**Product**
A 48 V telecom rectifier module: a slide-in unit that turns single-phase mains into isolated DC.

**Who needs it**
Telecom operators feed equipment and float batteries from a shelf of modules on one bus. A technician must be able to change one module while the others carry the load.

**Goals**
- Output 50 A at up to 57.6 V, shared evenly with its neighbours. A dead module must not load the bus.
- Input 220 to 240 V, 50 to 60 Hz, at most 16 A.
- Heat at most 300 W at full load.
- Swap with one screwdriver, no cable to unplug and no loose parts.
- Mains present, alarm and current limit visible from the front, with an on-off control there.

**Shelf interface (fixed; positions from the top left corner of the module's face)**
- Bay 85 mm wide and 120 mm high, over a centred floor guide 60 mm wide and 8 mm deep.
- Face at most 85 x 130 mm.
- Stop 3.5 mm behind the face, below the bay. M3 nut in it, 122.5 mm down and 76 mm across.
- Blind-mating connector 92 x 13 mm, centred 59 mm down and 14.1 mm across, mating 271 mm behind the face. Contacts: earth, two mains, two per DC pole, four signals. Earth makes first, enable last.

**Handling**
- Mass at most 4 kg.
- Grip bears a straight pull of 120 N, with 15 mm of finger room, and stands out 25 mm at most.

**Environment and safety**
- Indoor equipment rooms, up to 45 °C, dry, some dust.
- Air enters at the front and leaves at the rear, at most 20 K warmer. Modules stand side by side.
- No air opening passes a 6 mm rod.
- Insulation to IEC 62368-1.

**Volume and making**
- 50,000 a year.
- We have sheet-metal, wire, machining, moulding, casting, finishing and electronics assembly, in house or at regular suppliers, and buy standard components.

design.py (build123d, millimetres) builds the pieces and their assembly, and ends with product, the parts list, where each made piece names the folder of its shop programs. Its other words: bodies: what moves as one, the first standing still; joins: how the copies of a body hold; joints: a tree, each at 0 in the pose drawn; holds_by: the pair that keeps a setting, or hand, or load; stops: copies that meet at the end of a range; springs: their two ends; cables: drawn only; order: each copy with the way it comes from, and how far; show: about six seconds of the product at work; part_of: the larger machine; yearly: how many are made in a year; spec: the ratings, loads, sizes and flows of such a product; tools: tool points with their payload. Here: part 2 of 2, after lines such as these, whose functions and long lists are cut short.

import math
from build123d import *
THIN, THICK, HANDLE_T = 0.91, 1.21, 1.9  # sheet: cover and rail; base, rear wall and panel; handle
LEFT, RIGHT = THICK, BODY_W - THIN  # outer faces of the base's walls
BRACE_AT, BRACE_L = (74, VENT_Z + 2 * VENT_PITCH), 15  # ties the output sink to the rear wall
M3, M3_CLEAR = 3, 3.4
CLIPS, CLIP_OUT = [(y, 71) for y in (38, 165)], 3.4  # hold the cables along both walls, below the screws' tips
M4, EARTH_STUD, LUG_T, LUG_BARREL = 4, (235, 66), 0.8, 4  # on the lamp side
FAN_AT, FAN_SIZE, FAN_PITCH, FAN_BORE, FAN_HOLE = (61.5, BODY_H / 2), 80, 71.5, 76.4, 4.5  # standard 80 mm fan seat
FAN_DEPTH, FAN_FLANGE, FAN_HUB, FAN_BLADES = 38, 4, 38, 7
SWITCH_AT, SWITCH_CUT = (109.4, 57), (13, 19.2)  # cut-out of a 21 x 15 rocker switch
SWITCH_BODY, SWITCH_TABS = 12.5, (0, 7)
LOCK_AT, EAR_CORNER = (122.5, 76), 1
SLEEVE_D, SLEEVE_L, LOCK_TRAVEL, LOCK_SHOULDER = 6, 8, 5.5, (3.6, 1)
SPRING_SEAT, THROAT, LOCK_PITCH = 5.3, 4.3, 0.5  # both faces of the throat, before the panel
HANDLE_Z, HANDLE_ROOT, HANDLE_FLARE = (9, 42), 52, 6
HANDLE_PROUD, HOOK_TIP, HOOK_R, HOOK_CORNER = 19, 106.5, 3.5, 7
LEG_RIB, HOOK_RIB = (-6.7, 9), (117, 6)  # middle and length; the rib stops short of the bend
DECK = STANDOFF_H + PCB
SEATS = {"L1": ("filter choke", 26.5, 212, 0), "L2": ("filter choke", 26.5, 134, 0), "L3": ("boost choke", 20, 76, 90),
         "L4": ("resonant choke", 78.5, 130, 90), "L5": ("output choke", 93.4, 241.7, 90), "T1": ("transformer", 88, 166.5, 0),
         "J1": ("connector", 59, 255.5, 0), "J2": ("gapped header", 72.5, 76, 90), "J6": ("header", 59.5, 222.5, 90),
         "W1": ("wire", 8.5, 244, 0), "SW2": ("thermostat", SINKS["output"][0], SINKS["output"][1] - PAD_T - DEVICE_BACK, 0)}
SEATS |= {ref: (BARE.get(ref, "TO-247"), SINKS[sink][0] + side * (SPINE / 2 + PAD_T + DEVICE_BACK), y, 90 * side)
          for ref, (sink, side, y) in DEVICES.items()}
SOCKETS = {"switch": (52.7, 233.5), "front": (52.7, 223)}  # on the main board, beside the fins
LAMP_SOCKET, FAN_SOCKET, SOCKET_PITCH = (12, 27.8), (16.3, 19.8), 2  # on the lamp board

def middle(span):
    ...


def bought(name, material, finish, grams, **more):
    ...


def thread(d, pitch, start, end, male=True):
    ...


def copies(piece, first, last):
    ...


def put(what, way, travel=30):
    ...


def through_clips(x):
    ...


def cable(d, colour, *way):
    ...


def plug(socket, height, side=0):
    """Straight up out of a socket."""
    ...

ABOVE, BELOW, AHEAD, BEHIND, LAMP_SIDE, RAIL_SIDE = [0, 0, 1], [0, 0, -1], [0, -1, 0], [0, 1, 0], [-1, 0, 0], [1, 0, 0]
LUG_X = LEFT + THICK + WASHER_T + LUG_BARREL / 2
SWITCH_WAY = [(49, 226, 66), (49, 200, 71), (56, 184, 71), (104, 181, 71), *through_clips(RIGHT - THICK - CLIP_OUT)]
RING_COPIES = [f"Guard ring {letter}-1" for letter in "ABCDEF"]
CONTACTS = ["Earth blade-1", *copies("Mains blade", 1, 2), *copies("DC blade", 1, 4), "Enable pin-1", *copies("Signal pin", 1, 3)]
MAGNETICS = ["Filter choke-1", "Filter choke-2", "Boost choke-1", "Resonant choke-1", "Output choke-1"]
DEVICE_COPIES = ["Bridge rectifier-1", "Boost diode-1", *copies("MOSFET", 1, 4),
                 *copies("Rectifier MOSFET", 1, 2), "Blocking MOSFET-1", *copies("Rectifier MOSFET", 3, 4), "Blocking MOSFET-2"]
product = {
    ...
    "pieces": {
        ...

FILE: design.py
        "Control header": bought("pin header 1x16, 2.54 mm pitch, angled, two pins left out", "brass", "black plastic", 1),
        "Regulator header": bought("pin header 1x20, 2.54 mm pitch, angled", "brass", "black plastic", 1),
        "Thermostat": bought("bimetal thermostat TO-220, opens at 110 C, insulated tab", "epoxy", "black plastic", 2),
        "Cable clip": bought("self-adhesive cable clip 16 x 16, V0", "pa66", "white plastic", 0.6),
        "Spring washer": {"bought": "DIN137 M3"},

        "Thermostat screw": {"bought": "ISO7045 M3x6"},
        "Standoff": {"bought": "STANDOFF M3x6"},  # self-clinching; the head that sinks into the sheet is not drawn
        "Guard screw": bought("pan head screw M4x14, JIS B1111, cross recess", "steel", "nickel", 1.9, threads=thread(4, 0.7, 0, -14)),
        "Guard nut": {"bought": "ISO10511 M4"},
        "Device screw": {"bought": "ISO7045 M3x10"},
        "Connector screw": {"bought": "ISO7045 M3x10"},
        "Earth stud": {"bought": "STUD M4x10"},  # self-clinching; its flush head is not drawn
        "Toothed washer": bought("toothed washer DIN 6797 A M4", "spring steel", "zinc steel", 0.1),
        "Earth lug": bought("crimp ring terminal M4, bare, 2.5 mm2", "copper, tinned", "tin", 0.7),
        "Earth nut": {"bought": "ISO10511 M4"},
        "Brace": bought("male-female hexagon standoff M3 x 15 + 6, 5.5 across flats", "brass", "nickel", 3.3,
                        threads=thread(M3, 0.5, 0, -6) + thread(M3, 0.5, BRACE_L, BRACE_L - 6, male=False)),
        "Brace screw": {"bought": "ISO7045 M3x6"},  # with a locking patch
        "Baffle screw": {"bought": "ISO7045 M3x6"},
        "Sink screw": {"bought": "ISO7045 M3x6"},
        "Board screw": {"bought": "ISO7045 M3x6"},
        "Rail screw": {"bought": "ISO7045 M3x6"},  # with a locking patch
        "Case screw": bought("flat head screw M3x5 with a small head of 4.6, cross recess, locking patch", "steel", "zinc steel", 0.3, threads=thread(M3, 0.5, -0.8, -5)),
    },
    "bodies": {"case": ["Base-1"], "rotor": ["Fan rotor-1"], "rocker": ["Switch rocker-1"], "lock": ["Lock screw-1"]},
    "joins": [
        ["Handle-1", "Front panel-1", "weld"],  # laser stitches along the foot, from behind
        *[[ring, carrier, "weld"] for ring in RING_COPIES for carrier in copies("Guard carrier", 1, 2)],  # resistance welds
        ["Lock sleeve-1", "Front panel-1", "press"],  # up to its shoulder, which holds it square
        ["Switch housing-1", "Front panel-1", "snap"],
        *[[insert, "Base-1", "press"] for insert in (*copies("Standoff", 1, 12), "Earth stud-1")],
        ["Base liner-1", "Base-1", "glue"], ["Cover liner-1", "Cover-1", "glue"], ["Label-1", "Cover-1", "glue"],  # self-adhesive
        *[[part, "Main board-1", "solder"]
          for part in (*DEVICE_COPIES, *MAGNETICS, "Transformer winding-1", *CONTACTS, *copies("Thermostat", 1, 2), "Control header-1", "Regulator header-1")],
        *[[part, "Main board-1", "glue"] for part in (*MAGNETICS, "Transformer winding-1")],  # staked with silicone; so are the two bulk capacitors
        *[[clip, "Base-1", "glue"] for clip in copies("Cable clip", 1, 4)],
        ["Control header-1", "Control card-1", "solder"], ["Regulator header-1", "Regulator card-1", "solder"],
        *[[led, "Lamp board-1", "solder"] for led in copies("LED", 1, 3)],
    ],
    "joints": [
        {"name": "fan", "type": "hinge", "on": "case", "moves": "rotor", "at": [FAN_AT[0], THICK + FAN_DEPTH, FAN_AT[1]], "axis": AHEAD},
        {"name": "switch", "type": "hinge", "on": "case", "moves": "rocker", "at": [SWITCH_AT[0], -1, SWITCH_AT[1]], "axis": LAMP_SIDE,
         "range": [0, 20], "holds_by": ["Switch rocker-1", "Switch housing-1"]},  # by its own toggle spring, which is not drawn
        # Free in its sleeve; in service it follows its M3 thread into the shelf's nut
        {"name": "lock", "type": "turn-slide", "on": "case", "moves": "lock", "at": [LOCK_AT[0], 0, LOCK_AT[1]], "axis": BEHIND, "range": [0, LOCK_TRAVEL]},
    ],
    "stops": [{"joint": "lock.slide", "at": at, "between": ["Lock screw-1", "Lock sleeve-1"]} for at in (0, LOCK_TRAVEL)],
    "springs": [{"copy": "Lock spring-1", "from": ["case", [LOCK_AT[0], -SPRING_SEAT, LOCK_AT[1]]], "to": ["lock", [LOCK_AT[0], -SLEEVE_L - LOCK_TRAVEL, LOCK_AT[1]]]}],
    "cables": [
        cable(3.4, "#7fb335", (*SEATS["W1"][1:3], DECK), (*SEATS["W1"][1:3], 24), (LUG_X, EARTH_STUD[0], 42), (LUG_X, EARTH_STUD[0], 56)),  # earth wire, 2.5 mm2, green-yellow
        # The rest carry 12 V of the isolated output side. Over the mains parts they run in sleeves for 600 V and 125 C;
        # their plugs and push-on receptacles are not drawn
        cable(4.2, "black", *plug(SOCKETS["front"], 26), (40, 210, 58), (12, 188, 70), *through_clips(LEFT + THICK + CLIP_OUT), (8, 28, 62), *plug(LAMP_SOCKET, 26)[::-1]),
        *[cable(2, "white", *plug(SOCKETS["switch"], 34, SOCKET_PITCH * k / 2), *[(x, y, z + k) for x, y, z in SWITCH_WAY],
                *[(SWITCH_AT[0], SWITCH_BODY + back, SWITCH_AT[1] + up) for back in (12, 5)]) for k, up in zip((-1, 1), SWITCH_TABS)],
        *[cable(1.3, colour, *plug(FAN_SOCKET, 18, SOCKET_PITCH * k), (17, 37, FAN_AT[1] + 1.4 * k),
                *[(FAN_AT[0] - out, THICK + FAN_DEPTH + back, FAN_AT[1] + 1.4 * k) for out, back in ((41, 1.5), (26, 1), (15, 0))])
          for k, colour in zip((-1, 0, 1), ("red", "black", "yellow"))],
    ],
    "order": [
        {"group": "guard", "steps": [{"put": ["Guard ring F-1"]}, put(copies("Guard carrier", 1, 2), AHEAD), put(RING_COPIES[:-1], BEHIND)]},
        {"group": "front", "steps": [
            {"put": ["Front panel-1"]}, {"put": ["Handle-1"], "path": [[0, 5, 0], [40, 0, 0]]},
            put(["Lock sleeve-1", "Lock spring-1", "Lock screw-1"], AHEAD), put(["Switch housing-1", "Switch rocker-1"], AHEAD),
            put(["Fan frame-1", "Fan rotor-1"], BEHIND), put("@guard", AHEAD),
            {"put": ["Guard nut-1", "Guard nut-3"], "path": [[0, 4, 0], [0, 0, -20]]}, {"put": ["Guard nut-2", "Guard nut-4"], "path": [[0, 4, 0], [0, 0, 20]]},
            put(copies("Guard screw", 1, 4), AHEAD)]},
        {"group": "primary", "steps": [
            {"put": ["Primary heat sink-1"]},
            put(copies("Thermal pad", 1, 3), LAMP_SIDE), put(DEVICE_COPIES[:4], LAMP_SIDE),
            put(copies("Spring washer", 1, 4), LAMP_SIDE), put(copies("Device screw", 1, 4), LAMP_SIDE),
            put(copies("Thermal pad", 4, 5), RAIL_SIDE), put([*DEVICE_COPIES[4:6], "Thermostat-1"], RAIL_SIDE),
            put([*copies("Spring washer", 5, 6), "Spring washer-13"], RAIL_SIDE), put([*copies("Device screw", 5, 6), "Thermostat screw-1"], RAIL_SIDE),
            put("Baffle-1", BEHIND), put(copies("Spring washer", 15, 16), BEHIND), put(copies("Baffle screw", 1, 2), BEHIND)]},
        {"group": "output", "steps": [
            {"put": ["Output heat sink-1"]},
            put(copies("Thermal pad", 6, 8), LAMP_SIDE), put(DEVICE_COPIES[6:9], LAMP_SIDE),
            put(copies("Spring washer", 7, 9), LAMP_SIDE), put(copies("Device screw", 7, 9), LAMP_SIDE),
            put(copies("Thermal pad", 9, 11), RAIL_SIDE), put(DEVICE_COPIES[9:], RAIL_SIDE),
            put(copies("Spring washer", 10, 12), RAIL_SIDE), put(copies("Device screw", 10, 12), RAIL_SIDE),
            put("Thermostat-2", AHEAD), put("Spring washer-14", AHEAD), put("Thermostat screw-2", AHEAD), put("Brace-1", BEHIND)]},
        {"group": "control", "steps": [{"put": ["Control card-1"]}, put("Control header-1", RAIL_SIDE)]},
        {"group": "regulator", "steps": [{"put": ["Regulator card-1"]}, put("Regulator header-1", RAIL_SIDE)]},
        {"group": "power", "steps": [
            {"put": ["Main board-1"]}, put("@control", ABOVE, 60), put("@regulator", ABOVE, 60), put(MAGNETICS, ABOVE, 60),
            put(["Transformer winding-1", "Transformer core-1"], ABOVE, 60), put(["Connector housing-1", *CONTACTS], ABOVE, 60),
            put("@primary", ABOVE, 80), put("@output", ABOVE, 80), put(copies("Spring washer", 17, 20), BELOW), put(copies("Sink screw", 1, 4), BELOW)]},
        {"group": "lamps", "steps": [{"put": ["Lamp board-1"]}, put(copies("LED", 1, 3), ABOVE)]},
        {"group": "lid", "steps": [{"put": ["Cover-1"]}, put("Cover liner-1", BELOW)]},
        {"put": ["Base-1"]}, put(copies("Standoff", 1, 12), BELOW), put("Earth stud-1", LAMP_SIDE), {"put": ["Base liner-1"], "path": [[0, 0, 8], [0, 240, 0]]},
        {"put": ["@power"], "path": [[0, 0, 3], [0, 240, 0]]}, {"put": ["@lamps"], "path": [[0, 0, 3], [0, -50, 0]]},
        put(copies("Spring washer", 21, 32), ABOVE, 90), put([*copies("Board screw", 1, 10), *copies("Connector screw", 1, 2)], ABOVE, 90),
        put("Toothed washer-1", RAIL_SIDE, 15), put("Earth lug-1", RAIL_SIDE, 15), put("Earth nut-1", RAIL_SIDE, 15), put(copies("Cable clip", 1, 4), ABOVE),

        put("@front", AHEAD, 60), put("Rear wall-1", BEHIND), put(copies("Case screw", 1, 4), LAMP_SIDE), put("Brace screw-1", BEHIND),
        put("Rail-1", RAIL_SIDE), put(copies("Rail screw", 1, 5), RAIL_SIDE),
        put("@lid", ABOVE), put(copies("Case screw", 5, 7), LAMP_SIDE), put(copies("Case screw", 8, 10), RAIL_SIDE), put("Label-1", ABOVE),
    ],
    "show": [{"move": {"lock.slide": LOCK_TRAVEL, "lock.turn": 360 * LOCK_TRAVEL / LOCK_PITCH}, "seconds": 2}, {"move": {"switch": 20}, "seconds": 0.5},
             {"light": True, "seconds": 0.5}, {"move": {"fan": 2880}, "seconds": 3, "steady": True}],
    "spec": {"volts": 230, "watts": 3130, "grams": 3200, "live": dict.fromkeys([*copies("Mains blade", 1, 2), "Primary heat sink-1"], 230),
             "amps": dict.fromkeys(copies("Mains blade", 1, 2), 16) | dict.fromkeys(copies("DC blade", 1, 4), 25),
             "mates": [["Front panel-1", "fan 80 seat"]],
             "swap": {"pull": AHEAD, "grip": "Handle-1", "release": "lock", "tools": True, "undo": ["Lock screw-1"]},
             "air": {"in": AHEAD, "watts": 250, "rise": 15},
             "loads": [{"on": "Handle-1", "newtons": 120, "way": AHEAD, "at": [HOOK_RIB[0], HANDLE_T - HANDLE_PROUD, middle(HANDLE_Z)]}]},
}
